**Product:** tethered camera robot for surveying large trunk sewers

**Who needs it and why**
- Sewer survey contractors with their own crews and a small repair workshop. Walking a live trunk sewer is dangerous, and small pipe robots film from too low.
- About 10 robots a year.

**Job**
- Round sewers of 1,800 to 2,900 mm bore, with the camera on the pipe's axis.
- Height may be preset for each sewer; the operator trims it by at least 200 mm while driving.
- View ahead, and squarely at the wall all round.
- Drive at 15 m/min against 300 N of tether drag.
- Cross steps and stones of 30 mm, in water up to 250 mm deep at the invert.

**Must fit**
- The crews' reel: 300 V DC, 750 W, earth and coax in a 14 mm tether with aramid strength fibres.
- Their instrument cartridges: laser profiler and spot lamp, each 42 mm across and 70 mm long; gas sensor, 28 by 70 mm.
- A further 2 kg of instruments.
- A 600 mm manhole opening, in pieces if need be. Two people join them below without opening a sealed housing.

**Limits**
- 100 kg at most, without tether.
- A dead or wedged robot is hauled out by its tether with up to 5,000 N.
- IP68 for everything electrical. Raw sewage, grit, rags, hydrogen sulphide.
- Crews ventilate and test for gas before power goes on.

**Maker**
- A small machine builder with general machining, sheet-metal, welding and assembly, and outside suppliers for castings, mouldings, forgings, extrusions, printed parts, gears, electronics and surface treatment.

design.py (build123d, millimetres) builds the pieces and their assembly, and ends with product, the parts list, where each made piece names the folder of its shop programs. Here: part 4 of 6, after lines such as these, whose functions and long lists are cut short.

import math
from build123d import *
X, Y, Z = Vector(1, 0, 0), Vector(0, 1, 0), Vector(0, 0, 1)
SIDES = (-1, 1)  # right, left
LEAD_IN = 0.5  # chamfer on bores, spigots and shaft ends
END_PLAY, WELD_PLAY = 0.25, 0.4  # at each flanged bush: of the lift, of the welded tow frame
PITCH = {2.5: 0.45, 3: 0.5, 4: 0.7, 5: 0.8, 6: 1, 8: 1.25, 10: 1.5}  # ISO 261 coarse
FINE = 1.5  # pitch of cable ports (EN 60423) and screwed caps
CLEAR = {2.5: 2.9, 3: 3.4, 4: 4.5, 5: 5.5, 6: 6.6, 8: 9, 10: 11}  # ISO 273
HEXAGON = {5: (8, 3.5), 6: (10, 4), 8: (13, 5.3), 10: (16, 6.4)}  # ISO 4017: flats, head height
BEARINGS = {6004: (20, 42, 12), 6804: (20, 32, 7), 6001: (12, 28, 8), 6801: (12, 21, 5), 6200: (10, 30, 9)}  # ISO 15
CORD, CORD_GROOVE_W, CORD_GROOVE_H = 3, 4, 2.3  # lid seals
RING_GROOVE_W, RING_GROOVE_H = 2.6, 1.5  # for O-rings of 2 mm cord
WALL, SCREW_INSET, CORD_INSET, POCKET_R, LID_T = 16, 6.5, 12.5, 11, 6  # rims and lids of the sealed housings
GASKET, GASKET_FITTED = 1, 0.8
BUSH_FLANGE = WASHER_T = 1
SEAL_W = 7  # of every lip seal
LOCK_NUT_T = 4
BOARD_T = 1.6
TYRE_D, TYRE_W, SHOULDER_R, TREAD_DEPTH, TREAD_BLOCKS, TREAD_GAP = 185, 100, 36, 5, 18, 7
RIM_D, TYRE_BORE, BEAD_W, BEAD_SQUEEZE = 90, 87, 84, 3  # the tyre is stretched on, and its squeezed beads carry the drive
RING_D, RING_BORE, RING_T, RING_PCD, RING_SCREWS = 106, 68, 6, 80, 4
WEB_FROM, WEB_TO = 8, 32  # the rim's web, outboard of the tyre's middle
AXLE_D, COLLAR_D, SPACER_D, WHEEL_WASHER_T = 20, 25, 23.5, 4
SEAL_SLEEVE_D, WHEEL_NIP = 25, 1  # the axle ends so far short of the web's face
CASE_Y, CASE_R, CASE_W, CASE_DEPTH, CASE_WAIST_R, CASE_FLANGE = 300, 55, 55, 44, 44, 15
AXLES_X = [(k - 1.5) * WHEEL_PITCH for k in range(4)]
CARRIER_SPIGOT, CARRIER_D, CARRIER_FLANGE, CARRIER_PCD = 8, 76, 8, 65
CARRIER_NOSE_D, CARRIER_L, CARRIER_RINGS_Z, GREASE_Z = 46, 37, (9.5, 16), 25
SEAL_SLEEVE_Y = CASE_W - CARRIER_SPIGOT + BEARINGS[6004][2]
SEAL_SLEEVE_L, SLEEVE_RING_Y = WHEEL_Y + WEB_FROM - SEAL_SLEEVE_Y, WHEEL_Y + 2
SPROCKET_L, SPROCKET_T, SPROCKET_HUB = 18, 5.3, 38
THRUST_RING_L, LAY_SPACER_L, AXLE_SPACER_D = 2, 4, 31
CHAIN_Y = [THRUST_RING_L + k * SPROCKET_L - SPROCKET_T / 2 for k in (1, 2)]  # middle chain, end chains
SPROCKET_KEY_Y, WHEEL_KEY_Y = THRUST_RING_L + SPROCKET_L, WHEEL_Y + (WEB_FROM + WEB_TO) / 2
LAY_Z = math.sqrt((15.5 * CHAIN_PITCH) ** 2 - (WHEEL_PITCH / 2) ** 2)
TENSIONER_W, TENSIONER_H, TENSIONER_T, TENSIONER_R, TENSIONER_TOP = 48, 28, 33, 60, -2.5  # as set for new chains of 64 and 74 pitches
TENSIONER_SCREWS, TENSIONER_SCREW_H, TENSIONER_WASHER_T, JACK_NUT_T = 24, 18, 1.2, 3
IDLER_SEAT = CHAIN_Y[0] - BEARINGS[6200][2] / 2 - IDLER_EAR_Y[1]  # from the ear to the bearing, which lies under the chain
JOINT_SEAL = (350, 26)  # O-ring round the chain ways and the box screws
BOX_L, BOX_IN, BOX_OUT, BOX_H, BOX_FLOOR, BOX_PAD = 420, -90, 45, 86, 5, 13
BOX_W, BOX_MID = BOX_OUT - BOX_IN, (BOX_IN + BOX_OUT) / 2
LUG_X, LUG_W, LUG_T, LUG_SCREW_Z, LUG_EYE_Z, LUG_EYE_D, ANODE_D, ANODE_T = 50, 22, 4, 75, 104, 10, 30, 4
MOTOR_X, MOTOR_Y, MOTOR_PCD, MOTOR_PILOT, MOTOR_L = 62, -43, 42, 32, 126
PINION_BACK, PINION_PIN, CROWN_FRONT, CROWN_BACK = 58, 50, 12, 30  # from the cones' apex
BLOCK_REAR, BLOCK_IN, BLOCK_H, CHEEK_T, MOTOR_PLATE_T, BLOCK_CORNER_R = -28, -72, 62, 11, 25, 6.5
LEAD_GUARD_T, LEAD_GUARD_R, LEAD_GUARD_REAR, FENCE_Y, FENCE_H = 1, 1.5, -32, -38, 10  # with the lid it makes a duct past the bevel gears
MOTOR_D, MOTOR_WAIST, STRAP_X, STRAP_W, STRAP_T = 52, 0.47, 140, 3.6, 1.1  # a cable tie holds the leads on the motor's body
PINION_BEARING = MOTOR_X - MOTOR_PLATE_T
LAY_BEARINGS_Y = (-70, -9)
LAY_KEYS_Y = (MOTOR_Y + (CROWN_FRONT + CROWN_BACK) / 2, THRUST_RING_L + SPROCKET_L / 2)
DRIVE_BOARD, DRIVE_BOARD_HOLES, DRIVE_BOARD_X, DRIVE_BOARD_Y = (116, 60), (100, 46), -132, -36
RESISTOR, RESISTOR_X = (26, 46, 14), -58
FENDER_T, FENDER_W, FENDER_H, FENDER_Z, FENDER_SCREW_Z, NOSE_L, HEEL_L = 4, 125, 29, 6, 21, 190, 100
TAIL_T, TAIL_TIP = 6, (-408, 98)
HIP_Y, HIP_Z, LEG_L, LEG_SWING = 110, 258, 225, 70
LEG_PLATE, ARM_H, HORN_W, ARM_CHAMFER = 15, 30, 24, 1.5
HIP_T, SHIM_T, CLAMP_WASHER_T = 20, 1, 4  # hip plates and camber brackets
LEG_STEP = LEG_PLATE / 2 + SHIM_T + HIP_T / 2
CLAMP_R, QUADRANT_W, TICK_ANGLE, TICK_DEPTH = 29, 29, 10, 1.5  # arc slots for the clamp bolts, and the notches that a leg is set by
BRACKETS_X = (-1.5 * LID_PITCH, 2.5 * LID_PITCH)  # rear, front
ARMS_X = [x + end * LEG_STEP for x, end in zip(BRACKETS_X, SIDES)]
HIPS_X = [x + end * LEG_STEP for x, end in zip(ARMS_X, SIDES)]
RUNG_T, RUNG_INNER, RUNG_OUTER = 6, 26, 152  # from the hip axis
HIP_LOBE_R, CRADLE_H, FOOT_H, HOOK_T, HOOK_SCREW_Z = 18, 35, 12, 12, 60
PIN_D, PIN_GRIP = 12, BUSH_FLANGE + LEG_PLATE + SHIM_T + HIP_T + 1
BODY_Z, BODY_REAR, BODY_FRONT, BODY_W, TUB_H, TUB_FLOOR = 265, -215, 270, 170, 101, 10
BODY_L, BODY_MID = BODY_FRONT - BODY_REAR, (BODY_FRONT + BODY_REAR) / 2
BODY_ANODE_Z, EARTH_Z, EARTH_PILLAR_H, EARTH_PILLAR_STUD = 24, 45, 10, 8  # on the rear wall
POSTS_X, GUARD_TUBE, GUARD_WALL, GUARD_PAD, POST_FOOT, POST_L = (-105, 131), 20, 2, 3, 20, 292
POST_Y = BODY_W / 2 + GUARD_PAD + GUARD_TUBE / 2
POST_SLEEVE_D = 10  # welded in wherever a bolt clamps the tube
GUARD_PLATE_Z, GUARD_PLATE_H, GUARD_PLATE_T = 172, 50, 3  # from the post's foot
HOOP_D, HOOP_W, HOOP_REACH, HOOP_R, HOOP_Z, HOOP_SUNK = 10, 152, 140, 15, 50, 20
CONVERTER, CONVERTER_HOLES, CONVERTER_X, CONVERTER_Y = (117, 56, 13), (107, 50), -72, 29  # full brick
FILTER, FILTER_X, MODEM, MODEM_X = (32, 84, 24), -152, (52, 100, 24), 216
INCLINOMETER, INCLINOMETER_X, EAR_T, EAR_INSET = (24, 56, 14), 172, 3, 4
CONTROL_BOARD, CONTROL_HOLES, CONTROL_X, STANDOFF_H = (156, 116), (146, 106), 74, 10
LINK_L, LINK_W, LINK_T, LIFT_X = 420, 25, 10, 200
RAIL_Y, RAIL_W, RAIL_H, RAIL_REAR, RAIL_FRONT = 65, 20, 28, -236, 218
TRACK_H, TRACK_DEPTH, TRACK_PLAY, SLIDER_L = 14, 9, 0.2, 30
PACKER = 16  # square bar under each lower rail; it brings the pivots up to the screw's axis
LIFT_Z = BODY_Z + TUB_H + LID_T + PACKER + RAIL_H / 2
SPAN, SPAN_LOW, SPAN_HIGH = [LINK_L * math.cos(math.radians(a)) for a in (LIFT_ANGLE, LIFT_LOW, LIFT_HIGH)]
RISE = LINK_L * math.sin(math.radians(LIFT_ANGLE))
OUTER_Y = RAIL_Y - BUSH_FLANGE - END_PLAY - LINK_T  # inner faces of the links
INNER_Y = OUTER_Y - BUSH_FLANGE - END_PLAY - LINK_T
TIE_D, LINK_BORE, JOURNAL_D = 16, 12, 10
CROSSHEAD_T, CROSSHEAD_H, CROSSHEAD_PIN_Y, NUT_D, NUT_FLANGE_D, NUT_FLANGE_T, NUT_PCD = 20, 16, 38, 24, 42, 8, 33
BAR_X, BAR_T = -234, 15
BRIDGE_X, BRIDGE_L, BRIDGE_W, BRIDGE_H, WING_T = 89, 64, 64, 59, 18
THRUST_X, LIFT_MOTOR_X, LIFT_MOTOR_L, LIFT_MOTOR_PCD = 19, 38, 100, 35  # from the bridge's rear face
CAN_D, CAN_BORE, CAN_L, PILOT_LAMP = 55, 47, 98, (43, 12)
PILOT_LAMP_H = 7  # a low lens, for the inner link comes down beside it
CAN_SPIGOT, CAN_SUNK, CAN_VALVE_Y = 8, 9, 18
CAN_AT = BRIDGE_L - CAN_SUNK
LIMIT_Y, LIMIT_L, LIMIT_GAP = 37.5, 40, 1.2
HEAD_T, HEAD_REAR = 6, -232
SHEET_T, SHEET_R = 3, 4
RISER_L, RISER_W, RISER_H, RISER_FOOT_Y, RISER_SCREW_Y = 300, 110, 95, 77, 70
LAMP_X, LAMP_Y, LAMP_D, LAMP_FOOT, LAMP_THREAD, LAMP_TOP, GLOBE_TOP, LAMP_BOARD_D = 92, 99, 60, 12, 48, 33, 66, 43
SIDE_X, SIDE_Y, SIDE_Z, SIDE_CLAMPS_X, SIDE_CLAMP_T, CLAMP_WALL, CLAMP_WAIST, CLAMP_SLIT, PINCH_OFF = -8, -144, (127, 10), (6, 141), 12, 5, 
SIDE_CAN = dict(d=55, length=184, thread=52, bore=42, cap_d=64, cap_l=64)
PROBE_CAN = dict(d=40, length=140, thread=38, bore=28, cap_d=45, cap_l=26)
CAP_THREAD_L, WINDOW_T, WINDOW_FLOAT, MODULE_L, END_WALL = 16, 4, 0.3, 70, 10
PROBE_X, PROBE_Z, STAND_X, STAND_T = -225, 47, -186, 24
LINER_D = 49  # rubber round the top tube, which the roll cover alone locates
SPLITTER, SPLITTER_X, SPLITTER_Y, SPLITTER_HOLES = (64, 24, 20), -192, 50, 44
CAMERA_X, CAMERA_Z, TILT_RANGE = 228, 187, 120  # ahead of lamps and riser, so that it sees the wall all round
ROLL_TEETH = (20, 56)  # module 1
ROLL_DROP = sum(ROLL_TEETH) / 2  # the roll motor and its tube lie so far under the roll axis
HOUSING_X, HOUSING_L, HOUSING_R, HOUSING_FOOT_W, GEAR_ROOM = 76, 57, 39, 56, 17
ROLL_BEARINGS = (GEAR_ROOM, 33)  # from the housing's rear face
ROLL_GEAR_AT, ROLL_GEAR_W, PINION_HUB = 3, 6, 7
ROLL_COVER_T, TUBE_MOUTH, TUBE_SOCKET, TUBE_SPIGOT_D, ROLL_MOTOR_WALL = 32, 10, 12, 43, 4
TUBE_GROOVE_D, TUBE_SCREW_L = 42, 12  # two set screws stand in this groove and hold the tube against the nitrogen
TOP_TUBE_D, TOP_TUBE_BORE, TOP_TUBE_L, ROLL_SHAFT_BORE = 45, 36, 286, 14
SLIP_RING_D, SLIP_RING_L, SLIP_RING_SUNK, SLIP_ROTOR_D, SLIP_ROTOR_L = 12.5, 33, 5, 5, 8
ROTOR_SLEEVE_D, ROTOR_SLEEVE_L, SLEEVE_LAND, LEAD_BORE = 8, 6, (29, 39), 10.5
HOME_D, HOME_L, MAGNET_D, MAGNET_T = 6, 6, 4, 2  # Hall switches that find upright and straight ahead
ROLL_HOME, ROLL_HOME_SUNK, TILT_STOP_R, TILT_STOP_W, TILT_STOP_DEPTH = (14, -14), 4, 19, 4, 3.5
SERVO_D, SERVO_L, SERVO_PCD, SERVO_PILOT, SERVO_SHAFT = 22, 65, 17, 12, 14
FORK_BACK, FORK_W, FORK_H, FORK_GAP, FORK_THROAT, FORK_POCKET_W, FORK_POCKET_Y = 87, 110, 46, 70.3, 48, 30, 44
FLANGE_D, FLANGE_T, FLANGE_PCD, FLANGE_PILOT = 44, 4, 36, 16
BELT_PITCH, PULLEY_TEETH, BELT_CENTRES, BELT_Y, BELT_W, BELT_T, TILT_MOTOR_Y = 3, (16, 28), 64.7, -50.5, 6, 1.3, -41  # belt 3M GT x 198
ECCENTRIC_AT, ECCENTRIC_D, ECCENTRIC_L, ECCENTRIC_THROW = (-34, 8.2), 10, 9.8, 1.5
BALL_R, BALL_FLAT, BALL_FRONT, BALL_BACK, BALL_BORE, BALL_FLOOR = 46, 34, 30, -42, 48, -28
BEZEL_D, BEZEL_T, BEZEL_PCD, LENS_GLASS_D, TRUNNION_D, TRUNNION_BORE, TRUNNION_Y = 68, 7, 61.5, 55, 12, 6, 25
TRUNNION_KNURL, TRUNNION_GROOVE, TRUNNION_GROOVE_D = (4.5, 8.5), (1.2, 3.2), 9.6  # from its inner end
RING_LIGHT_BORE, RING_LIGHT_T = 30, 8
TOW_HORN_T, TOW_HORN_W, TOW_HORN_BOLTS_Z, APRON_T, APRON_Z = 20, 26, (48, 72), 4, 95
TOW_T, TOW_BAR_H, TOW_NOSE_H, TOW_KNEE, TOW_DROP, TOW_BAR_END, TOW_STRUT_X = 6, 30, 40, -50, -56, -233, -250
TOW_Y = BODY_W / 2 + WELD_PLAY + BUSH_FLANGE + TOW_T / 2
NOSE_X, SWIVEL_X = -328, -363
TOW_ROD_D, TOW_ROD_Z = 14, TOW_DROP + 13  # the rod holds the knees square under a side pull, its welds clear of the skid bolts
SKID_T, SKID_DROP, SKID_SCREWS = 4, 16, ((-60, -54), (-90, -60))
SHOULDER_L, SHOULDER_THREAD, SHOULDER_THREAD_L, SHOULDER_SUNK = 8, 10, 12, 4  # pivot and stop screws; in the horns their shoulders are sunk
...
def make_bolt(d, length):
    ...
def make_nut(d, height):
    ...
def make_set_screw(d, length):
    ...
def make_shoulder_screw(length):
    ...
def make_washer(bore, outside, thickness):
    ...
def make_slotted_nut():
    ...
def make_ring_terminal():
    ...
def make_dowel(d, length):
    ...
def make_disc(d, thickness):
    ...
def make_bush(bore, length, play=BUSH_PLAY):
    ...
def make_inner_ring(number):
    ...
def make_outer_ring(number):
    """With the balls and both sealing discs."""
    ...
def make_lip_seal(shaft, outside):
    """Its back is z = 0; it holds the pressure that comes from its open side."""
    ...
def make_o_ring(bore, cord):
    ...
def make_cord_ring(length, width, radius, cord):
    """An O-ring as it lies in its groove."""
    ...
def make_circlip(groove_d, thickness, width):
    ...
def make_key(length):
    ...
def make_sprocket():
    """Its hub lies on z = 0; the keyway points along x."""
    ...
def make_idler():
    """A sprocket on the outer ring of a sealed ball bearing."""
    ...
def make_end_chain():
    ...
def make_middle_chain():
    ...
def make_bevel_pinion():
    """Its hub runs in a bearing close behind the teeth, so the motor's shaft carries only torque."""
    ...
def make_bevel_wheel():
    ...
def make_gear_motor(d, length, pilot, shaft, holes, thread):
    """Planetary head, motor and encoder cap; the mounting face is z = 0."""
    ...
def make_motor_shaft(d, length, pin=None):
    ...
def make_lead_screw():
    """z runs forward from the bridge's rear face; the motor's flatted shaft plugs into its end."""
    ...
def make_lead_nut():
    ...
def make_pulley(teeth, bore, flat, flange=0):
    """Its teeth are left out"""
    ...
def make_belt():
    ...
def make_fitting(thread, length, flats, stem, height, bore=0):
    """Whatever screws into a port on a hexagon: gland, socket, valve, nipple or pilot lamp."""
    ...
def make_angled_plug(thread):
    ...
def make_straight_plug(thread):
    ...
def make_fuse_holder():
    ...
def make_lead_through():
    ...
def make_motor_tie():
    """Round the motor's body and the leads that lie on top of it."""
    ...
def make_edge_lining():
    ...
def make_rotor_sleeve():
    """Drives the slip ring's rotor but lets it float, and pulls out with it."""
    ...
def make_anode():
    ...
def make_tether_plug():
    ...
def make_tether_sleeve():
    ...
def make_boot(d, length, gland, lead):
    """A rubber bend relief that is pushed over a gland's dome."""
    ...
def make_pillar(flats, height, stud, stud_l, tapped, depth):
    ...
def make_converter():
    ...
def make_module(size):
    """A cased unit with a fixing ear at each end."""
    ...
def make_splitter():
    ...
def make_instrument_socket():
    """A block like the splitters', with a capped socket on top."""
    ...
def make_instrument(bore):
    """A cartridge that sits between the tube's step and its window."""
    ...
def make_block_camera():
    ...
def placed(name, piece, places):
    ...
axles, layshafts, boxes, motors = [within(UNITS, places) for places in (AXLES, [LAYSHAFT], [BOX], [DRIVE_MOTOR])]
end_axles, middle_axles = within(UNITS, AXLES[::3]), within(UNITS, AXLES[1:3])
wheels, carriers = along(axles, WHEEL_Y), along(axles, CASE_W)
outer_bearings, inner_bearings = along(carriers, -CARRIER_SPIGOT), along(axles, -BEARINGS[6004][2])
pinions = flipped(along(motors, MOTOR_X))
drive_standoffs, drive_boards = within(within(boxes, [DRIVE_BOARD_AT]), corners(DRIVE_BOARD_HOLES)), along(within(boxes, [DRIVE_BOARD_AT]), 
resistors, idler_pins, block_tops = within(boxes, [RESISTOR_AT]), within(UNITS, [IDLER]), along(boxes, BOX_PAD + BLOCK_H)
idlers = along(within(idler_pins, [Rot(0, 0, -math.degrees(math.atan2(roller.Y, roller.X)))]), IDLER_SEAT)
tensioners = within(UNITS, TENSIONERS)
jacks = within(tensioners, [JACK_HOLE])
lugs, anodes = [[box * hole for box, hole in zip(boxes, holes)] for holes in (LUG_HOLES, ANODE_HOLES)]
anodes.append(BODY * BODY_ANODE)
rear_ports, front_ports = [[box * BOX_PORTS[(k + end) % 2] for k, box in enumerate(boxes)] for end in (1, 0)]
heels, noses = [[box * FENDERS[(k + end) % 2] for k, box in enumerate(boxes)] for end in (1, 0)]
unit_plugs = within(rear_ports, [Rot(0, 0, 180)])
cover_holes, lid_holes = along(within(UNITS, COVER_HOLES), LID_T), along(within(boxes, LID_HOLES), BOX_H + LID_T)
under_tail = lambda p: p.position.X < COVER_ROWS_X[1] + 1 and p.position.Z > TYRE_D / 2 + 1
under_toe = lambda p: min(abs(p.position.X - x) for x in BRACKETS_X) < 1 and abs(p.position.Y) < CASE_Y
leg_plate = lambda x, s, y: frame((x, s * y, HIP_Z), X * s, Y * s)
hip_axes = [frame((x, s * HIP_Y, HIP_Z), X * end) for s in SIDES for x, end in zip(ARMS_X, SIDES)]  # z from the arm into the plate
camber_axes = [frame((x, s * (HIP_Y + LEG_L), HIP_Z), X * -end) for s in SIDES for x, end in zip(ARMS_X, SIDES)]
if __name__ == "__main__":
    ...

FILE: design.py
    leg_pins = along(hip_axes + camber_axes, -LEG_PLATE / 2 - BUSH_FLANGE)
    clamps = along([Pos(0, 0, CLAMP_R) * axis for axis in hip_axes + camber_axes], LEG_STEP + HIP_T / 2)
    shims = along([frame(axis.position, axis.z_axis.direction, Z.cross(axis.z_axis.direction)) for axis in hip_axes + camber_axes], LEG_PLATE / 2)

    on_body, on_head = (lambda places: within([BODY], places)), (lambda places: within([HEAD], places))
    posts = [BODY * Pos(x, s * POST_Y, POST_FOOT) * Rot(0, 0, turn) for s in SIDES for x, turn in zip(POSTS_X, (0, 180))]
    guard_plate = BODY * frame((POSTS_X[0] - GUARD_TUBE / 2, 0, POST_FOOT + GUARD_PLATE_Z), -X, -Y)
    guard_plate_holes = within([guard_plate], bolt_circle(2 * POST_Y, 2, start=0))
    post_sleeves = [p for s in SIDES for p in flipped(guard_plate_holes) + on_body(GUARD_HOLES) if p.position.Y * s > 0]
    apron = BODY * frame((BODY_REAR - TOW_HORN_W, 0, APRON_Z), -X, -Y)
    standoffs = within([BODY * CONTROL_AT], corners(CONTROL_HOLES))
    earth_port = BODY * EARTH_PORT
    earth_studs = [BODY * EARTH_STUD, *along([earth_port], WASHER_T + EARTH_PILLAR_H), *within([STRUT], STRUT_STUDS), FITTING * FITTING_STUD]

    across = lambda x: frame((x, 0, LIFT_Z), X)
    pivot = lambda x, z: [frame((x, 0, z), Y * s) for s in SIDES]
    slider_axis, foot_axis, centre_axis = pivot(LIFT_X - SPAN, LIFT_Z), pivot(LIFT_X, LIFT_Z), pivot(LIFT_X - SPAN / 2, LIFT_Z + RISE / 2)
    shoe_axis, head_axis = pivot(LIFT_X - SPAN, LIFT_Z + RISE), pivot(LIFT_X, LIFT_Z + RISE)
    links = [frame(centre_axis[0].position + Y * s * (y + LINK_T), Y * -s, Vector(way * SPAN, 0, RISE)) for y, way in ((INNER_Y, -1), (OUTER_Y, 1)) for s in SIDES]
    crosshead, rear_bar, screw_axis = across(LIFT_X - SPAN - CROSSHEAD_T / 2), across(BAR_X), across(BRIDGE_X)

    nut_seat = crosshead * frame((0, 0, 0), -Z)
    limits = [frame((LIFT_X - span + end * (CROSSHEAD_T / 2 + LIMIT_GAP), LIMIT_Y, LIFT_Z), X * end) for span, end in zip((SPAN_LOW, SPAN_HIGH), SIDES)]

    lamps = along(on_head(LAMPS), SHEET_T)
    side_tubes, probe = on_head([frame((SIDE_X, SIDE_Y, z), X) for z in SIDE_Z]), on_head([frame((PROBE_X, 0, PROBE_Z), X)])
    side_mouths, probe_mouth = along(side_tubes, SIDE_CAN["length"]), along(probe, PROBE_CAN["length"])
    stand = HEAD * Pos(STAND_X, 0, 0)
    top_tube = ROLL_COVER * TUBE_SHOULDER * Pos(0, 0, -TOP_TUBE_L)
    roll_motor, tilt_motor = ROLL_COVER * ROLL_MOTOR, FORK * TILT_MOTOR
    mesh = Rot(0, 0, 180 / ROLL_TEETH[0] - 90)
    roll_pinion = HOUSING * Pos(0, -ROLL_DROP, ROLL_GEAR_AT) * mesh
    slip_ring = ROLL_COVER * Pos(0, 0, -SLIP_RING_SUNK)
    trunnions, cheeks = within([FORK], TRUNNIONS), within([FORK], CHEEKS)
    tilt_stop, eccentric = FORK * TILT_STOP, FORK * ECCENTRIC_HOLE

    lift_motor_holes, block_camera_holes = within(flipped([screw_axis]), bolt_circle(LIFT_MOTOR_PCD, 4)), flipped(along(within([BALL], BLOCK_CAMERA_HOLES), BALL_BACK))

    tow_axis, tow_stops = [[TOW * frame((at.X, s * BODY_W / 2, at.Y), Y * s) for s in SIDES for at in spots] for spots in ([Vector()], TOW_STOPS)]
    swivel_axis = within([FITTING], FITTING_FLATS)
    skid_holes = [TOW * frame((x, s * (TOW_Y + TOW_T / 2 + SKID_T), z), Y * s) for s in SIDES for x, z in SKID_SCREWS]

    assembly = Compound(children=[
        *placed("Body tub", make_body_tub(), [BODY]),  # Body tub
        *placed("Body seal", make_cord_ring(*BODY_SEAL, CORD), [BODY * Pos(BODY_MID, 0, TUB_H - CORD_GROOVE_H + CORD / 2)]),  # Body seal
        *placed("Body lid", make_body_lid(), along([BODY], TUB_H)),  # Body lid
        *placed("Body lid screw", make_cap_screw(5, 16), along(on_body(END_HOLES), TUB_H + LID_T)),  # Body lid screw
        *placed("Converter 24 V", make_converter(), on_body(CONVERTERS[:1])),  # Converter 24 V
        *placed("Converter 48 V", make_converter(), on_body(CONVERTERS[1:])),  # Converter 48 V
        *placed("Brick screw", make_cap_screw(3, 18), within(on_body(CONVERTERS), corners(CONVERTER_HOLES, CONVERTER[2]))),  # Brick screw
        *placed("Line filter", make_module(FILTER), on_body([FILTER_AT])),  # Line filter
        *placed("Modem", make_module(MODEM), on_body([MODEM_AT])),  # Modem
        *placed("Inclinometer", make_module(INCLINOMETER), on_body([INCLINOMETER_AT])),  # Inclinometer
        *placed("Module screw", make_cap_screw(3, 8), along(on_body(MODULE_HOLES), EAR_T)),  # Module screw
        *placed("Earth terminal", make_ring_terminal(), earth_studs),  # Earth terminal
        *placed("Earth screw", make_cap_screw(4, 6), along(earth_studs, WASHER_T)),  # Earth screw
        *placed("Earth seal", make_washer(6.7, 11, WASHER_T), [earth_port]),  # Earth seal
        *placed("Earth pillar", make_pillar(10, EARTH_PILLAR_H, 6, EARTH_PILLAR_STUD, 4, 7), along([earth_port], WASHER_T)),  # Earth pillar
        *placed("Standoff", make_pillar(5.5, STANDOFF_H, 3, 6, 3, 6), drive_standoffs + standoffs),  # Standoff
        *placed("Control board", make_control_board(), along([BODY * CONTROL_AT], STANDOFF_H)),  # Control board
        *placed("Control board screw", make_cap_screw(3, 6), along(standoffs, STANDOFF_H + BOARD_T)),  # Control board screw
        *placed("Socket", make_fitting(16, WALL + 2, 19, 14, 14), on_body(HEAD_PORTS)),  # Socket
        *placed("Angled plug", make_angled_plug(14), on_body(HEAD_PORTS)),  # Angled plug
        *placed("Probe socket", make_fitting(16, WALL + 2, 19, 12, 14), on_body([PROBE_PORT])),  # Probe socket
        *placed("Probe plug", make_angled_plug(12), on_body([PROBE_PORT])),  # Probe plug
        *placed("Drive socket", make_fitting(16, WALL + 2, 19, 15, 14), rear_ports + on_body(DRIVE_PORTS)),  # Drive socket
        *placed("Drive plug", make_angled_plug(15), unit_plugs + on_body(DRIVE_PORTS)),  # Drive plug
        *placed("Fuse holder", make_fuse_holder(), on_body(FUSE_PORTS)),  # Fuse holder
        *placed("Tether socket", make_fitting(20, WALL + 2, 24, 18, 18), on_body([TETHER_PORT])),  # Tether socket
        *placed("Tether plug", make_tether_plug(), on_body([TETHER_PORT])),  # Tether plug
        *placed("Lift socket", make_fitting(16, WALL + 2, 19, 12, 14), on_body([LIFT_PORT])),  # Lift socket
        *placed("Lift plug", make_straight_plug(12), on_body([LIFT_PORT])),  # Lift plug
        *placed("Sensor socket", make_fitting(12, WALL + 2, 15, 8, 14), on_body(SENSOR_PORTS)),  # Sensor socket
        *placed("Sensor plug", make_straight_plug(8), on_body(SENSOR_PORTS)),  # Sensor plug
        *placed("Fill valve", make_fitting(16, 12, 19, 9, 22), front_ports + on_body([VALVE_PORT])),  # Fill valve
        *placed("Purge plug", make_fitting(16, 12, 19, 18, 12), within(boxes, PURGE_PORTS)),  # Purge plug
        *placed("Small fill valve", make_fitting(8, 7, 11, 7, 16), [screw_axis * CAN_VALVE_PORT, ROLL_COVER * ROLL_VALVE_PORT]),  # Small fill valve
        *placed("Front hoop", make_front_hoop(), [BODY * Pos(BODY_FRONT, 0, HOOP_Z)]),  # Front hoop
        *placed("Hoop screw", make_cap_screw(4, 12), on_body(HOOP_SCREWS)),  # Hoop screw
        *placed("Guard post", make_guard_post(), posts),  # Guard post
        *placed("Guard top", make_guard_top(), within(posts[::2], [frame((-GUARD_TUBE / 2, 0, POST_L - GUARD_TUBE / 2), X, -Z)])),  # Guard top
        *placed("Post sleeve", make_washer(CLEAR[6], POST_SLEEVE_D, GUARD_TUBE), post_sleeves),  # Post sleeve
        *placed("Guard bolt", make_bolt(6, 30), along(on_body(GUARD_HOLES), GUARD_TUBE)),  # Guard bolt
        *placed("Guard plate", make_guard_plate(), [guard_plate]),  # Guard plate
        *placed("Guard plate bolt", make_bolt(6, 30), along(guard_plate_holes, GUARD_PLATE_T)),  # Guard plate bolt
        *placed("Guard plate nut", make_nut(6, 5.2), along(flipped(guard_plate_holes), GUARD_TUBE)),  # Guard plate nut
        *placed("Hip plate", make_hip_plate(), [leg_plate(x, -end, 0) for x, end in zip(HIPS_X, SIDES)]),  # Hip plate
        *placed("Hip plate screw", make_cap_screw(8, 50), along(on_body(HIP_HOLES), CRADLE_H)),  # Hip plate screw

        *placed("Leg arm", make_leg_arm(), [leg_plate(x, s, HIP_Y) for s in SIDES for x in ARMS_X]),  # Leg arm
        *placed("Leg rung", make_leg_rung(), within([leg_plate(sum(ARMS_X) / 2, s, HIP_Y) for s in SIDES], [Pos(RUNG_INNER, 0, 0), Pos(RUNG_OUTER, (ARM_H - RUNG_T) / 2, 0) * Rot(0, 0, 90)])),  # Leg rung
        *placed("Leg bush", make_bush(PIN_D, 15), along(flipped(hip_axes + camber_axes), LEG_PLATE / 2)),  # Leg bush
        *placed("Leg shim", make_leg_shim(), shims),  # Leg shim
        *placed("Leg pin", make_leg_pin(), leg_pins),  # Leg pin
        *placed("Leg circlip", make_circlip(11.5, 1, 1.8), along(leg_pins, PIN_GRIP + 0.05)),  # Leg circlip
        *placed("Clamp washer", make_washer(10.5, 28, CLAMP_WASHER_T), clamps),  # Clamp washer
        *placed("Clamp bolt", make_bolt(10, 40), along(clamps, CLAMP_WASHER_T)),  # Clamp bolt

        *placed("Chain case", make_chain_case(), UNITS),  # Chain case
        *placed("Case seal", make_cord_ring(*CASE_SEAL, CORD), within(UNITS, [frame((0, CORD_GROOVE_H - CORD / 2, 0), Y)])),  # Case seal
        *placed("Case dowel", make_dowel(4, 14), along(within(UNITS, COVER_DOWELS), -8)),  # Case dowel
        *placed("Case cover", make_case_cover(), UNITS),  # Case cover
        *placed("Cover screw", make_cap_screw(5, 16), [p for p in cover_holes if not under_tail(p)]),  # Cover screw
        *placed("Tail", make_tail(), [frame((0, s * (CASE_Y - LID_T - TAIL_T / 2), TYRE_D / 2), -Y) for s in SIDES]),  # Tail
        *placed("Tail screw", make_cap_screw(5, 20), along(filter(under_tail, cover_holes), TAIL_T)),  # Tail screw
        *placed("Seal carrier", make_seal_carrier(), carriers),  # Seal carrier
        *placed("Carrier O-ring", make_o_ring(50, 2), along(carriers, -CARRIER_SPIGOT / 2)),  # Carrier O-ring
        *placed("Axle O-ring", make_o_ring(SEAL_SLEEVE_D, 3), along(carriers, *CARRIER_RINGS_Z)),  # Axle O-ring
        *placed("Axle seal", make_lip_seal(SEAL_SLEEVE_D, 35), along(carriers, CARRIER_L - SEAL_W - LEAD_IN)),  # Axle seal
        *placed("Grease nipple", make_fitting(6, 5.5, 7, 5.5, 10.5), within(carriers, GREASE_HOLES[1:])),  # Grease nipple
        *placed("Check screw", make_set_screw(6, 8), within(carriers, GREASE_HOLES[:1])),  # Check screw
        *placed("Carrier screw", make_cap_screw(5, 14), along(within(carriers, CARRIER_HOLES), CARRIER_FLANGE)),  # Carrier screw
        *placed("Wheel bearing outer", make_outer_ring(6004), outer_bearings),  # Wheel bearing outer
        *placed("Wheel bearing inner", make_inner_ring(6004), outer_bearings),  # Wheel bearing inner
        *placed("Cover bearing outer", make_outer_ring(6004), inner_bearings),  # Cover bearing outer
        *placed("Cover bearing inner", make_inner_ring(6004), inner_bearings),  # Cover bearing inner
        *placed("Axle", make_axle(), axles),  # Axle
        *placed("Sleeve O-ring", make_o_ring(AXLE_D - 2 * RING_GROOVE_H, 2), along(axles, SLEEVE_RING_Y)),  # Sleeve O-ring
        *placed("Seal sleeve", make_seal_sleeve(), along(axles, SEAL_SLEEVE_Y)),  # Seal sleeve
        *placed("Axle key", make_key(32), within(axles, [key_place(AXLE_D, SPROCKET_KEY_Y)])),  # Axle key
        *placed("Outer sprocket", make_sprocket(), along(axles, THRUST_RING_L + SPROCKET_L)),  # Outer sprocket
        *placed("Inner sprocket", make_sprocket(), along(middle_axles, THRUST_RING_L)),  # Inner sprocket
        *placed("Thrust ring", make_thrust_ring(), axles),  # Thrust ring
        *placed("Axle spacer", make_axle_spacer(), along(end_axles, THRUST_RING_L)),  # Axle spacer
        *placed("End chain", make_end_chain(), within(UNITS, [frame((x, CHAIN_Y[1], 0), -Y) for x in AXLES_X[::2]])),  # End chain
        *placed("Middle chain", make_middle_chain(), within(UNITS, [frame((0, CHAIN_Y[0], 0), -Y)])),  # Middle chain
        *placed("Tensioner", make_tensioner(), tensioners),  # Tensioner
        *placed("Tensioner washer", make_washer(5.3, 15, TENSIONER_WASHER_T), along(within(tensioners, TENSIONER_HOLES), TENSIONER_T)),  # Tensioner washer
        *placed("Tensioner screw", make_cap_screw(5, 40), along(within(tensioners, TENSIONER_HOLES), TENSIONER_T + TENSIONER_WASHER_T)),  # Tensioner screw
        *placed("Jack bolt", make_bolt(6, 30), along(jacks, TENSIONER_TOP - TENSIONER_H + CASE_R - WALL - HEXAGON[6][1])),  # Jack bolt
        *placed("Jack nut", make_nut(6, JACK_NUT_T), jacks),  # Jack nut
        *placed("Idler pin", make_idler_pin(), idler_pins),  # Idler pin
        *placed("Idler", make_idler(), idlers),  # Idler
        *placed("Idler ring", make_inner_ring(6200), idlers),  # Idler ring
        *placed("Idler circlip", make_circlip(9.6, 1, 1.8), along(idler_pins, IDLER_SEAT + BEARINGS[6200][2] + 0.05)),  # Idler circlip
        *placed("Wheel key", make_key(20), within(axles, [key_place(AXLE_D, WHEEL_KEY_Y)])),  # Wheel key
        *placed("Rim", make_rim(), wheels),  # Rim
        *placed("Tyre", make_tyre(), wheels),  # Tyre
        *placed("Bead ring", make_bead_ring(), along(wheels, BEAD_W / 2)),  # Bead ring
        *placed("Bead screw", make_cap_screw(4, 12), along(within(wheels, RING_HOLES), BEAD_W / 2 + RING_T - 4)),  # Bead screw
        *placed("Wheel washer", make_washer(8.4, 30, WHEEL_WASHER_T), along(wheels, WEB_TO)),  # Wheel washer
        *placed("Wheel screw", make_cap_screw(8, 25), along(wheels, WEB_TO + WHEEL_WASHER_T)),  # Wheel screw
        *placed("Joint seal", make_cord_ring(*JOINT_SEAL, JOINT_SEAL[1] / 2, 2), within(boxes, [Pos(0, CHAIN_Y[0], 1 - RING_GROOVE_H)])),  # Joint seal
        *placed("Motor box", make_motor_box(), boxes),  # Motor box
        *placed("Box screw", make_cap_screw(8, 20), along(within(boxes, BOX_HOLES), BOX_FLOOR)),  # Box screw
        *placed("Gear block", make_gear_block(), along(UNITS, LAY_Z)),  # Gear block
        *placed("Lead guard", make_lead_guard(), block_tops),  # Lead guard
        *placed("Block screw", make_cap_screw(5, 70), within(block_tops, along(LEAD_GUARD_HOLES, LEAD_GUARD_T) + OUTER_BLOCK_HOLES)),  # Block screw
        *placed("Motor tie", make_motor_tie(), within(UNITS, [MOTOR_TIE])),  # Motor tie
        *placed("Drive motor", make_gear_motor(MOTOR_D, MOTOR_L, MOTOR_PILOT, 10, MOTOR_HOLES, 5), motors),  # Drive motor
        *placed("Drive motor shaft", make_motor_shaft(10, 20, MOTOR_X - PINION_PIN), motors),  # Drive motor shaft
        *placed("Drive motor screw", make_cap_screw(5, 35), along(within(motors, MOTOR_HOLES), MOTOR_PLATE_T)),  # Drive motor screw
        *placed("Bevel pinion", make_bevel_pinion(), pinions),  # Bevel pinion
        *placed("Pinion pin", make_washer(1.8, 3.02, 20), within(pinions, [frame((0, -10, PINION_PIN), Y)])),  # Pinion pin
        *placed("Pinion bearing outer", make_outer_ring(6804), along(pinions, PINION_BEARING)),  # Pinion bearing outer
        *placed("Pinion bearing inner", make_inner_ring(6804), along(pinions, PINION_BEARING)),  # Pinion bearing inner
        *placed("Bevel wheel", make_bevel_wheel(), along(layshafts, MOTOR_Y)),  # Bevel wheel
        *placed("Layshaft", make_layshaft(), layshafts),  # Layshaft
        *placed("Layshaft key", make_key(14), within(layshafts, [key_place(AXLE_D, y) for y in LAY_KEYS_Y])),  # Layshaft key
        *placed("Layshaft bearing outer", make_outer_ring(6804), along(layshafts, *LAY_BEARINGS_Y)),  # Layshaft bearing outer
        *placed("Layshaft bearing inner", make_inner_ring(6804), along(layshafts, *LAY_BEARINGS_Y)),  # Layshaft bearing inner
        *placed("Layshaft spacer", make_layshaft_spacer(), along(layshafts, MOTOR_Y + CROWN_BACK, THRUST_RING_L - LAY_SPACER_L)),  # Layshaft spacer
        *placed("Drive sprocket", make_sprocket(), along(layshafts, THRUST_RING_L)),  # Drive sprocket
        *placed("Layshaft circlip", make_circlip(19, 1.2, 2.6), along(layshafts, THRUST_RING_L + SPROCKET_L + 0.05)),  # Layshaft circlip
        *placed("Drive board", make_drive_board(), drive_boards),  # Drive board
        *placed("Drive board screw", make_cap_screw(3, 6), within(drive_boards, corners(DRIVE_BOARD_HOLES, BOARD_T))),  # Drive board screw
        *placed("Dump resistor", make_module(RESISTOR), resistors),  # Dump resistor
        *placed("Resistor screw", make_cap_screw(3, 8), within(resistors, ears(RESISTOR, EAR_T))),  # Resistor screw
        *placed("Lead-through", make_lead_through(), within(boxes, [LEAD_THROUGH_AT])),  # Lead-through
        *placed("Box seal", make_cord_ring(*BOX_SEAL, CORD), within(boxes, [Pos(0, BOX_MID, BOX_H - CORD_GROOVE_H + CORD / 2)])),  # Box seal
        *placed("Box lid", make_box_lid(), along(boxes, BOX_H)),  # Box lid
        *placed("Box lid screw", make_cap_screw(5, 16), [p for p in lid_holes if not under_toe(p)]),  # Box lid screw
        *placed("Camber bracket", make_camber_bracket(), [leg_plate(x, s, HIP_Y + LEG_L) for s in SIDES for x in BRACKETS_X]),  # Camber bracket
        *placed("Toe screw", make_cap_screw(5, 30), along(filter(under_toe, lid_holes), FOOT_H)),  # Toe screw
        *placed("Hook screw", make_cap_screw(6, 20), [frame((x, s * (CASE_Y + BOX_OUT + HOOK_T), TYRE_D / 2 + CASE_R + HOOK_SCREW_Z), Y * s) for s in SIDES for x in BRACKETS_X]),  # Hook screw
        *placed("Lifting lug", make_lifting_lug(), lugs),  # Lifting lug
        *placed("Lug bolt", make_bolt(6, 12), along(lugs, LUG_T)),  # Lug bolt
        *placed("Anode", make_anode(), anodes),  # Anode
        *placed("Anode screw", make_button_screw(6, 12), along(anodes, ANODE_T)),  # Anode screw
        *placed("Nose plate", make_nose_plate(), noses),  # Nose plate
        *placed("Heel plate", make_heel_plate(), heels),  # Heel plate
        *placed("Fender bolt", make_bolt(6, 12), along(within(heels + noses, FENDER_HOLES), FENDER_T)),  # Fender bolt

        *placed("Lift rail", make_lift_rail(), [frame((0, s * RAIL_Y, z), Z * s) for z in (LIFT_Z, LIFT_Z + RISE) for s in SIDES]),  # Lift rail
        *placed("Rail packer", make_rail_packer(), [frame((0, s * (BODY_W - PACKER) / 2, LIFT_Z - (RAIL_H + PACKER) / 2), X, Y * s) for s in SIDES]),  # Rail packer
        *placed("Rail bush", make_bush(JOURNAL_D, 10), flipped(along(foot_axis + head_axis, RAIL_Y))),  # Rail bush
        *placed("Lower rail screw", make_cap_screw(5, 60), along(on_body(RAIL_HOLES), TUB_H + LID_T + PACKER + RAIL_H)),  # Lower rail screw
        *placed("Rail washer", make_washer(5.3, 10, WASHER_T), along(flipped(on_head(RAIL_HOLES)), HEAD_T + RAIL_H)),  # Rail washer
        *placed("Upper rail screw", make_cap_screw(5, 35), along(flipped(on_head(RAIL_HOLES)), HEAD_T + RAIL_H + WASHER_T)),  # Upper rail screw
        *placed("Cross screw", make_cap_screw(5, 30), [frame((x, s * (RAIL_Y + RAIL_W), LIFT_Z + z), Y * s) for s in SIDES for x in (BAR_X + BAR_T / 2, BRIDGE_X + WING_T / 2) for z in CROSS_HOLES_Z]),  # Cross screw
        *placed("Rear bar", make_rear_bar(), [rear_bar]),  # Rear bar
        *placed("Tail bush", make_bush(JOURNAL_D, 10), along([rear_bar], BAR_T)),  # Tail bush
        *placed("Lift bridge", make_lift_bridge(), [screw_axis]),  # Lift bridge

        *placed("Lift seal", make_lip_seal(15, 26), back_to_back(screw_axis, SEAL_W + LEAD_IN)),  # Lift seal
        *placed("Thrust bearing outer", make_outer_ring(6001), along([screw_axis], THRUST_X)),  # Thrust bearing outer
        *placed("Thrust bearing inner", make_inner_ring(6001), along([screw_axis], THRUST_X)),  # Thrust bearing inner
        *placed("Thrust nut", make_slotted_nut(), along([screw_axis], THRUST_X + BEARINGS[6001][2])),  # Thrust nut
        *placed("Bearing spacer", make_bearing_spacer(), along([screw_axis], THRUST_X + BEARINGS[6001][2])),  # Bearing spacer
        *placed("Lead screw", make_lead_screw(), [screw_axis]),  # Lead screw
        *placed("Lead nut", make_lead_nut(), [nut_seat]),  # Lead nut
        *placed("Lead nut screw", make_cap_screw(4, 25), within([nut_seat], bolt_circle(NUT_PCD, 4, NUT_FLANGE_T))),  # Lead nut screw
        *placed("Lift motor", make_gear_motor(42, LIFT_MOTOR_L, BEARINGS[6001][1], 8, bolt_circle(LIFT_MOTOR_PCD, 4), 3), flipped(along([screw_axis], LIFT_MOTOR_X))),  # Lift motor
        *placed("Lift motor shaft", make_motor_shaft(8, 17), flipped(along([screw_axis], LIFT_MOTOR_X))),  # Lift motor shaft
        *placed("Bridge seal", make_washer(3.6, 7.5, WASHER_T), lift_motor_holes),  # Bridge seal
        *placed("Lift motor screw", make_cap_screw(3, 45), along(lift_motor_holes, WASHER_T)),  # Lift motor screw
        *placed("Motor can", make_motor_can(), along([screw_axis], CAN_AT)),  # Motor can
        *placed("Can O-ring", make_o_ring(50, 2), along([screw_axis], CAN_AT - CAN_SPIGOT / 2)),  # Can O-ring
        *placed("Can screw", make_set_screw(4, 6), within([screw_axis], CAN_SCREWS)),  # Can screw
        *placed("Can gland", make_fitting(12, 8, 15, 14, 20, 6.2), along([screw_axis], CAN_AT + CAN_L)),  # Can gland
        *placed("Pilot lamp", make_fitting(8, 7, 11, 10, PILOT_LAMP_H), [screw_axis * PILOT_PORT]),  # Pilot lamp
        *placed("Limit sensor", make_disc(8, LIMIT_L), limits),  # Limit sensor
        *placed("Sensor nut", make_nut(8, LOCK_NUT_T), [frame((x, LIMIT_Y, LIFT_Z), -X, Z) for x in (BAR_X, BRIDGE_X)]),  # Sensor nut
        *placed("Crosshead", make_crosshead(), [crosshead]),  # Crosshead
        *placed("Crosshead pin", make_dowel(JOURNAL_D, 35), along(slider_axis, CROSSHEAD_PIN_Y)),  # Crosshead pin
        *placed("Slider", make_slider(), flipped(along(slider_axis, RAIL_Y + TRACK_DEPTH - 0.1))),  # Slider
        *placed("Lift link", make_lift_link(), links),  # Lift link
        *placed("Link bush", make_bush(JOURNAL_D, 10), flipped(along([axis[k] for k in (0, 1) for axis in (slider_axis, centre_axis)], OUTER_Y))),  # Link bush
        *placed("Foot pin", make_foot_pin(), along(foot_axis, INNER_Y)),  # Foot pin
        *placed("Centre shaft", make_centre_shaft(), centre_axis[1:]),  # Centre shaft
        *placed("Centre circlip", make_circlip(9.6, 1, 1.8), along(centre_axis, OUTER_Y + LINK_T + 0.25)),  # Centre circlip
        *placed("Shoe shaft", make_shoe_shaft(), shoe_axis[1:]),  # Shoe shaft
        *placed("Shoe", make_shoe(), along(shoe_axis, RAIL_Y)),  # Shoe
        *placed("Head shaft", make_head_shaft(), head_axis[1:]),  # Head shaft

        *placed("Head plate", make_head_plate(), [HEAD]),  # Head plate
        *placed("Head riser", make_head_riser(), [HEAD]),  # Head riser
        *placed("Riser screw", make_bolt(5, 8), along(on_head(RISER_HOLES), SHEET_T)),  # Riser screw
        *placed("Lamp bridge", make_lamp_bridge(), [HEAD]),  # Lamp bridge
        *placed("Bridge bolt", make_bolt(6, 12), along(on_head(SHELF_HOLES), RISER_H + SHEET_T)),  # Bridge bolt
        *placed("Bridge nut", make_nut(6, 5.2), flipped(along(on_head(SHELF_HOLES), RISER_H - SHEET_T))),  # Bridge nut
        *placed("Lamp shield", make_lamp_shield(), on_head(LAMPS)),  # Lamp shield
        *placed("Lamp base", make_lamp_base(), lamps),  # Lamp base
        *placed("Lamp screw", make_cap_screw(4, 16), along(flipped(within(lamps, LAMP_HOLES)), 2 * SHEET_T)),  # Lamp screw
        *placed("Lamp gland", make_fitting(12, 8, 15, 14, 20, 6.2), flipped(lamps)),  # Lamp gland
        *placed("Lamp O-ring", make_o_ring(50, 2), along(lamps, LAMP_FOOT + 4)),  # Lamp O-ring
        *placed("Lamp board", make_lamp_board(), along(lamps, LAMP_TOP)),  # Lamp board
        *placed("Lamp board screw", make_cap_screw(3, 8), along(within(lamps, LAMP_BOARD_HOLES), LAMP_TOP + BOARD_T)),  # Lamp board screw
        *placed("Lamp globe", make_lamp_globe(), lamps),  # Lamp globe
        *placed("Side clamp", make_side_clamp(), on_head(SIDE_CLAMPS)),  # Side clamp
        *placed("Side clamp screw", make_cap_screw(5, 12), along(within(on_head(SIDE_CLAMPS), SIDE_CLAMP_HOLES), SHEET_T)),  # Side clamp screw
        *placed("Side pinch screw", make_cap_screw(6, 30), within(on_head(SIDE_CLAMPS), SIDE_PINCH)),  # Side pinch screw
        *placed("Side tube", make_side_tube(), side_tubes),  # Side tube
        *placed("Side gland", make_fitting(12, 8, 15, 14, 20, 6.2), flipped(side_tubes)),  # Side gland
        *placed("Side boot", make_boot(36, 78, 14, 5), flipped(side_tubes[:1])),  # Side boot
        *placed("Laser profiler", make_instrument(SIDE_CAN["bore"]), along(side_mouths[:1], -MODULE_L)),  # Laser profiler
        *placed("Spot lamp", make_instrument(SIDE_CAN["bore"]), along(side_mouths[1:], -MODULE_L)),  # Spot lamp
        *placed("Side O-ring", make_o_ring(SIDE_CAN["bore"] + 2, 2), along(side_mouths, WINDOW_FLOAT + 1 - RING_GROOVE_H)),  # Side O-ring
        *placed("Side window", make_disc(SIDE_CAN["bore"] + 7, WINDOW_T), along(side_mouths, WINDOW_FLOAT)),  # Side window
        *placed("Side cap", make_side_cap(), along(side_mouths, -CAP_THREAD_L)),  # Side cap
        *placed("Tube stand", make_tube_stand(), [stand]),  # Tube stand
        *placed("Stand liner", make_washer(TOP_TUBE_D, LINER_D, STAND_T), [stand * frame((-STAND_T / 2, 0, CAMERA_Z - ROLL_DROP), X)]),  # Stand liner
        *placed("Stand screw", make_button_screw(6, 16), along(flipped(within([stand], STAND_HOLES)), HEAD_T)),  # Stand screw
        *placed("Stand pinch screw", make_cap_screw(6, 55), within([stand], STAND_PINCH)),  # Stand pinch screw
        *placed("Probe tube", make_probe_tube(), probe),  # Probe tube
        *placed("Probe gland", make_fitting(12, 8, 15, 14, 20, 6.2), flipped(probe)),  # Probe gland
        *placed("Probe boot", make_boot(24, 48, 14, 5), flipped(probe)),  # Probe boot
        *placed("Gas sensor", make_instrument(PROBE_CAN["bore"]), along(probe_mouth, -MODULE_L)),  # Gas sensor
        *placed("Probe O-ring", make_o_ring(PROBE_CAN["bore"] + 2, 2), along(probe_mouth, WINDOW_FLOAT + 1 - RING_GROOVE_H)),  # Probe O-ring
        *placed("Sinter disc", make_disc(PROBE_CAN["bore"] + 7, WINDOW_T), along(probe_mouth, WINDOW_FLOAT)),  # Sinter disc
        *placed("Probe cap", make_probe_cap(), along(probe_mouth, -CAP_THREAD_L)),  # Probe cap
        *placed("Splitter", make_splitter(), on_head(SPLITTERS)),  # Splitter
        *placed("Instrument socket", make_instrument_socket(), on_head([INSTRUMENT_SOCKET])),  # Instrument socket
        *placed("Splitter screw", make_cap_screw(4, 25), within(on_head(SPLITTERS + [INSTRUMENT_SOCKET]), bolt_circle(SPLITTER_HOLES, 2, SPLITTER[2], 0))),  # Splitter screw

        *placed("Roll housing", make_roll_housing(), [HOUSING]),  # Roll housing
        *placed("Housing screw", make_cap_screw(5, 16), flipped(along(on_head(HOUSING_HOLES), RISER_H - SHEET_T))),  # Housing screw
        *placed("Roll bearing outer", make_outer_ring(6804), along([HOUSING], *ROLL_BEARINGS)),  # Roll bearing outer
        *placed("Roll bearing inner", make_inner_ring(6804), along([HOUSING], *ROLL_BEARINGS)),  # Roll bearing inner
        *placed("Roll seal", make_lip_seal(22, 35), back_to_back(HOUSING, HOUSING_L - SEAL_W - LEAD_IN)),  # Roll seal
        *placed("Roll dowel", make_dowel(4, 14), along(flipped(within([HOUSING], ROLL_DOWELS)), -8)),  # Roll dowel
        *placed("Roll gasket", make_roll_gasket(), along([HOUSING], -GASKET)),  # Roll gasket
        *placed("Roll cover", make_roll_cover(), [ROLL_COVER]),  # Roll cover
        *placed("Roll cover screw", make_cap_screw(4, 40), along(flipped(within([ROLL_COVER], ROLL_COVER_HOLES)), ROLL_COVER_T)),  # Roll cover screw
        *placed("Camera motor", make_gear_motor(SERVO_D, SERVO_L, SERVO_PILOT, 4, SERVO_HOLES, 2.5), [roll_motor, tilt_motor]),  # Camera motor
        *placed("Camera motor shaft", make_motor_shaft(4, SERVO_SHAFT), [roll_motor * mesh, tilt_motor]),  # Camera motor shaft
        *placed("Camera motor screw", make_cap_screw(2.5, 8), within(along([roll_motor], ROLL_MOTOR_WALL) + along([tilt_motor], FORK_POCKET_Y + TILT_MOTOR_Y), SERVO_HOLES)),  # Camera motor screw
        *placed("Roll pinion", make_roll_pinion(), [roll_pinion]),  # Roll pinion
        *placed("Pinion screw", make_set_screw(3, 4), [roll_pinion * frame((5.5, 0, -2), X)]),  # Pinion screw
        *placed("Roll gear", make_roll_gear(), along([HOUSING], ROLL_GEAR_AT)),  # Roll gear
        *placed("Slip ring", make_disc(SLIP_RING_D, SLIP_RING_L), [slip_ring]),  # Slip ring
        *placed("Slip ring rotor", make_disc(SLIP_ROTOR_D, SLIP_ROTOR_L), along([slip_ring], SLIP_RING_L + 0.1)),  # Slip ring rotor
        *placed("Rotor sleeve", make_rotor_sleeve(), along([slip_ring], SLIP_RING_L + 0.1 + SLIP_ROTOR_L - ROTOR_SLEEVE_L)),  # Rotor sleeve
        *placed("Home switch", make_disc(HOME_D, HOME_L), [ROLL_COVER * Pos(*ROLL_HOME, -ROLL_HOME_SUNK), FORK * TILT_HOME * Pos(0, 0, -HOME_L)]),  # Home switch
        *placed("Home magnet", make_disc(MAGNET_D, MAGNET_T), [HOUSING * Pos(*ROLL_HOME, ROLL_GEAR_AT), BALL * TILT_MAGNET * Pos(0, 0, -MAGNET_T)]),  # Home magnet
        *placed("Top tube", make_top_tube(), [top_tube]),  # Top tube
        *placed("Tube O-ring", make_o_ring(TUBE_SPIGOT_D - 2 * RING_GROOVE_H, 2), along([top_tube], TOP_TUBE_L + 4)),  # Tube O-ring
        *placed("Tube screw", make_set_screw(4, TUBE_SCREW_L), along(within([ROLL_COVER], TUBE_SCREWS), TUBE_SCREW_L)),  # Tube screw
        *placed("Top gland", make_fitting(16, 8, 19, 18, 20, 7), flipped([top_tube])),  # Top gland
        *placed("Top boot", make_boot(28, 44, 18, 6), flipped([top_tube])),  # Top boot
        *placed("Roll shaft", make_roll_shaft(), [HOUSING]),  # Roll shaft
        *placed("Flange O-ring", make_o_ring(FLANGE_PILOT, 2), along([FORK * FORK_REAR], 1 - RING_GROOVE_H)),  # Flange O-ring
        *placed("Flange screw", make_cap_screw(3, 10), within([FORK * FORK_REAR], bolt_circle(FLANGE_PCD, 4, FLANGE_T))),  # Flange screw
        *placed("Camera fork", make_camera_fork(), [FORK]),  # Camera fork
        *placed("Trunnion O-ring", make_o_ring(TRUNNION_D, 2), along(trunnions, FORK_POCKET_Y - BEARINGS[6801][2] - RING_GROOVE_W / 2)),  # Trunnion O-ring
        *placed("Tilt bearing outer", make_outer_ring(6801), along(trunnions, FORK_POCKET_Y - BEARINGS[6801][2])),  # Tilt bearing outer
        *placed("Tilt bearing inner", make_inner_ring(6801), along(trunnions, FORK_POCKET_Y - BEARINGS[6801][2])),  # Tilt bearing inner
        *placed("Trunnion", make_trunnion(), along(trunnions[:1], TRUNNION_Y)),  # Trunnion
        *placed("Idle trunnion", make_idle_trunnion(), along(trunnions[1:], TRUNNION_Y)),  # Idle trunnion
        *placed("Ball O-ring", make_o_ring(9.5, 1.5), along(trunnions, TRUNNION_Y + sum(TRUNNION_GROOVE) / 2)),  # Ball O-ring
        *placed("Grommet", make_bush(TRUNNION_BORE - 2, 6, 0), along(trunnions[1:], FORK_POCKET_Y + LEAD_IN)),  # Grommet
        *placed("Tilt washer", make_washer(TRUNNION_D + 0.3, 24, WASHER_T), along(trunnions, BALL_FLAT)),  # Tilt washer
        *placed("Small pulley", make_pulley(PULLEY_TEETH[0], 4, 0.5, 1.2), along([tilt_motor], TILT_MOTOR_Y - BELT_Y)),  # Small pulley
        *placed("Large pulley", make_pulley(PULLEY_TEETH[1], TRUNNION_D, 1), along(trunnions[:1], -BELT_Y)),  # Large pulley
        *placed("Tilt belt", make_belt(), along(trunnions[:1], -BELT_Y)),  # Tilt belt
        *placed("Belt eccentric", make_belt_eccentric(), [eccentric * Pos(ECCENTRIC_THROW, 0, 0)]),  # Belt eccentric
        *placed("Eccentric screw", make_button_screw(3, 14), along([eccentric], ECCENTRIC_L)),  # Eccentric screw
        *placed("Tilt stop seal", make_washer(3.6, 7.5, WASHER_T), [tilt_stop]),  # Tilt stop seal
        *placed("Tilt stop screw", make_cap_screw(3, 14), along([tilt_stop], WASHER_T)),  # Tilt stop screw
        *placed("Cheek gasket", make_cheek_gasket(), cheeks),  # Cheek gasket
        *placed("Cheek cover", make_cheek_cover(), along(cheeks, GASKET_FITTED)),  # Cheek cover
        *placed("Cheek screw", make_cap_screw(3, 10), along(within(cheeks, CHEEK_HOLES), GASKET_FITTED + SHEET_T)),  # Cheek screw
        *placed("Camera ball", make_camera_ball(), [BALL]),  # Camera ball
        *placed("Block camera", make_block_camera(), along([BALL], BALL_FLOOR)),  # Block camera
        *placed("Ring light", make_washer(RING_LIGHT_BORE, BALL_BORE - 0.2, RING_LIGHT_T), along([BALL], BALL_FRONT - RING_LIGHT_T)),  # Ring light
        *placed("Ball seal", make_washer(3.6, 7.5, WASHER_T), block_camera_holes),  # Ball seal
        *placed("Block camera screw", make_cap_screw(3, 20), along(block_camera_holes, WASHER_T)),  # Block camera screw
        *placed("Window O-ring", make_o_ring(50, 2), along([BALL], BALL_FRONT + 1 - RING_GROOVE_H)),  # Window O-ring
        *placed("Camera window", make_disc(LENS_GLASS_D, WINDOW_T), along([BALL], BALL_FRONT + WINDOW_FLOAT)),  # Camera window
        *placed("Camera bezel", make_camera_bezel(), along([BALL], BALL_FRONT)),  # Camera bezel
        *placed("Bezel screw", make_cap_screw(3, 12), within([BALL], bolt_circle(BEZEL_PCD, 4, BALL_FRONT + BEZEL_T))),  # Bezel screw

        *placed("Tow horn", make_tow_horn(), [TOW * frame((0, s * TOW_HORN_Y, 0), -Y) for s in SIDES]),  # Tow horn
        *placed("Horn bolt", make_bolt(8, 40), along(on_body(TOW_HORN_HOLES), TOW_HORN_W)),  # Horn bolt
        *placed("Stop screw", make_shoulder_screw(SHOULDER_L + SHOULDER_SUNK), along(tow_stops, -SHOULDER_SUNK)),  # Stop screw
        *placed("Rear apron", make_rear_apron(), [apron]),  # Rear apron
        *placed("Apron screw", make_cap_screw(5, 12), within([apron], bolt_circle(2 * TOW_HORN_Y, 2, APRON_T, 0))),  # Apron screw
        *placed("Tow bar", make_tow_bar(), [TOW * frame((0, s * TOW_Y, 0), -Y) for s in SIDES]),  # Tow bar
        *placed("Knee skid", make_knee_skid(), [TOW * frame((0, s * (TOW_Y + (TOW_T + SKID_T) / 2), 0), -Y) for s in SIDES]),  # Knee skid
        *placed("Skid bolt", make_bolt(6, 10), skid_holes),  # Skid bolt
        *placed("Tow rod", make_tow_rod(), [TOW * frame((TOW_KNEE, 0, TOW_ROD_Z), Y)]),  # Tow rod
        *placed("Tow strut", make_tow_strut(), [STRUT]),  # Tow strut
        *placed("Tow nose", make_tow_nose(), along([TOW], TOW_DROP)),  # Tow nose
        *placed("Nose lining", make_edge_lining(), [TOW * frame((NOSE_X, 0, TOW_DROP), X)]),  # Nose lining
        *placed("Swivel lug", make_swivel_lug(), [TOW * frame((SWIVEL_X, 0, TOW_DROP + s * TOW_NOSE_H / 2), Z * s) for s in SIDES]),  # Swivel lug
        *placed("Tow bush", make_bush(PIN_D, 7), flipped(along(tow_axis + swivel_axis, WELD_PLAY + BUSH_FLANGE))),  # Tow bush
        *placed("Tow screw", make_shoulder_screw(SHOULDER_L + SHOULDER_SUNK), along(tow_axis, -SHOULDER_SUNK)),  # Tow screw
        *placed("Swivel screw", make_shoulder_screw(SHOULDER_L), swivel_axis),  # Swivel screw
        *placed("Swivel stop screw", make_shoulder_screw(SHOULDER_L), within([FITTING], SWIVEL_STOPS)),  # Swivel stop screw
        *placed("Tether fitting", make_tether_fitting(), [FITTING]),  # Tether fitting
        *placed("Jumper grommet", make_bush(JUMPER_D, 9, 0), along(flipped([FITTING]), FITTING_NOSE)),  # Jumper grommet
        *placed("Tether cone", make_tether_cone(), along([FITTING], FITTING_L + CAP_THREAD_L)),  # Tether cone
        *placed("Tether nut", make_tether_nut(), along([FITTING], FITTING_L + 1)),  # Tether nut
        *placed("Tether sleeve", make_tether_sleeve(), along([FITTING], FITTING_L + 1 + GRIP_L)),  # Tether sleeve
    ])

    # ------------------------------------------------------------ pieces
    def made(material, finish, *names):
        return {name: {"folder": name.lower().replace(" ", "_"), "material": material, "finish": finish} for name in names}

    def bought(what, *names, **more):
        return {name: {"bought": what, **more} for name in names}

    def thread(d, start, end, male=False, pitch=None, at=Pos()):
        return {"male": male, "d": d, "pitch": pitch or PITCH.get(d, FINE), "from": (at * Pos(0, 0, start)).position, "to": (at * Pos(0, 0, end)).position}

    # Every screw and nut is set with medium thread locker, but the legs' clamp bolts, which get anti-seize paste and 40 N m,
    # and the anodes' and earth screws, which get conductive zinc paste on bare metal. Earth terminals outside are then covered with mastic.
    A2 = dict(material="stainless steel 304", finish="stainless steel")
    STEEL = dict(material="steel C45", finish="steel")
    NBR = dict(material="rubber NBR", finish="black rubber")
    POLYMER = dict(material="acetal (POM) with PTFE", finish="dark grey plastic")
    CLIP = dict(material="stainless spring steel 301", finish="stainless steel", flexible=True)
    GLASS = dict(material="glass", finish="clear")
    NYLON = dict(material="pa66", finish="black plastic")
    DRIVE = "brushless planetary gear motor 52 mm, 48 V, 150 W, 63:1, 95 rpm, 7.5 N m, Hall sensors, cross-drilled shaft"
    HOIST = "planetary gear motor 42 mm, 24 V, 50 W, 36:1, 150 rpm, 2.25 N m, encoder"
    SERVO = "planetary gear motor 22 mm, 24 V, 4 W, 370:1, 14 rpm, 0.4 N m, 0.8 N m peak, encoder"
    LEAD = "lead screw Tr16 x 4, stainless, ends machined, with flanged bronze nut"
    RINGS = "capsule slip ring 12.5 mm, 18 ways, 2 A"
    JOCKEY = "idler sprocket 06B-1, 15 teeth, with sealed ball bearing 6200"
    DRIVE_PINS, HEAD_PINS = "M15 coupling, 2 power pins of 16 A and 3 signal pins, 60 V, IP68", "M14 coupling, 19 pins, 60 V 3 A, IP68"
    LIFT_PINS, PROBE_PINS, SENSOR_PINS = "M12 Y-coded, 8 pins, 50 V 6 A, IP68", "M12 A-coded, 4 pins, 250 V 4 A, IP68", "M8 A-coded, 3 pins, 50 V 3 A, IP68"

    pieces = {
        **made("aluminium 6061-T6", "#8a8578 anodised aluminium", "Body tub", "Body lid", "Motor box", "Box lid", "Hip plate", "Lift bridge", "Motor can"),
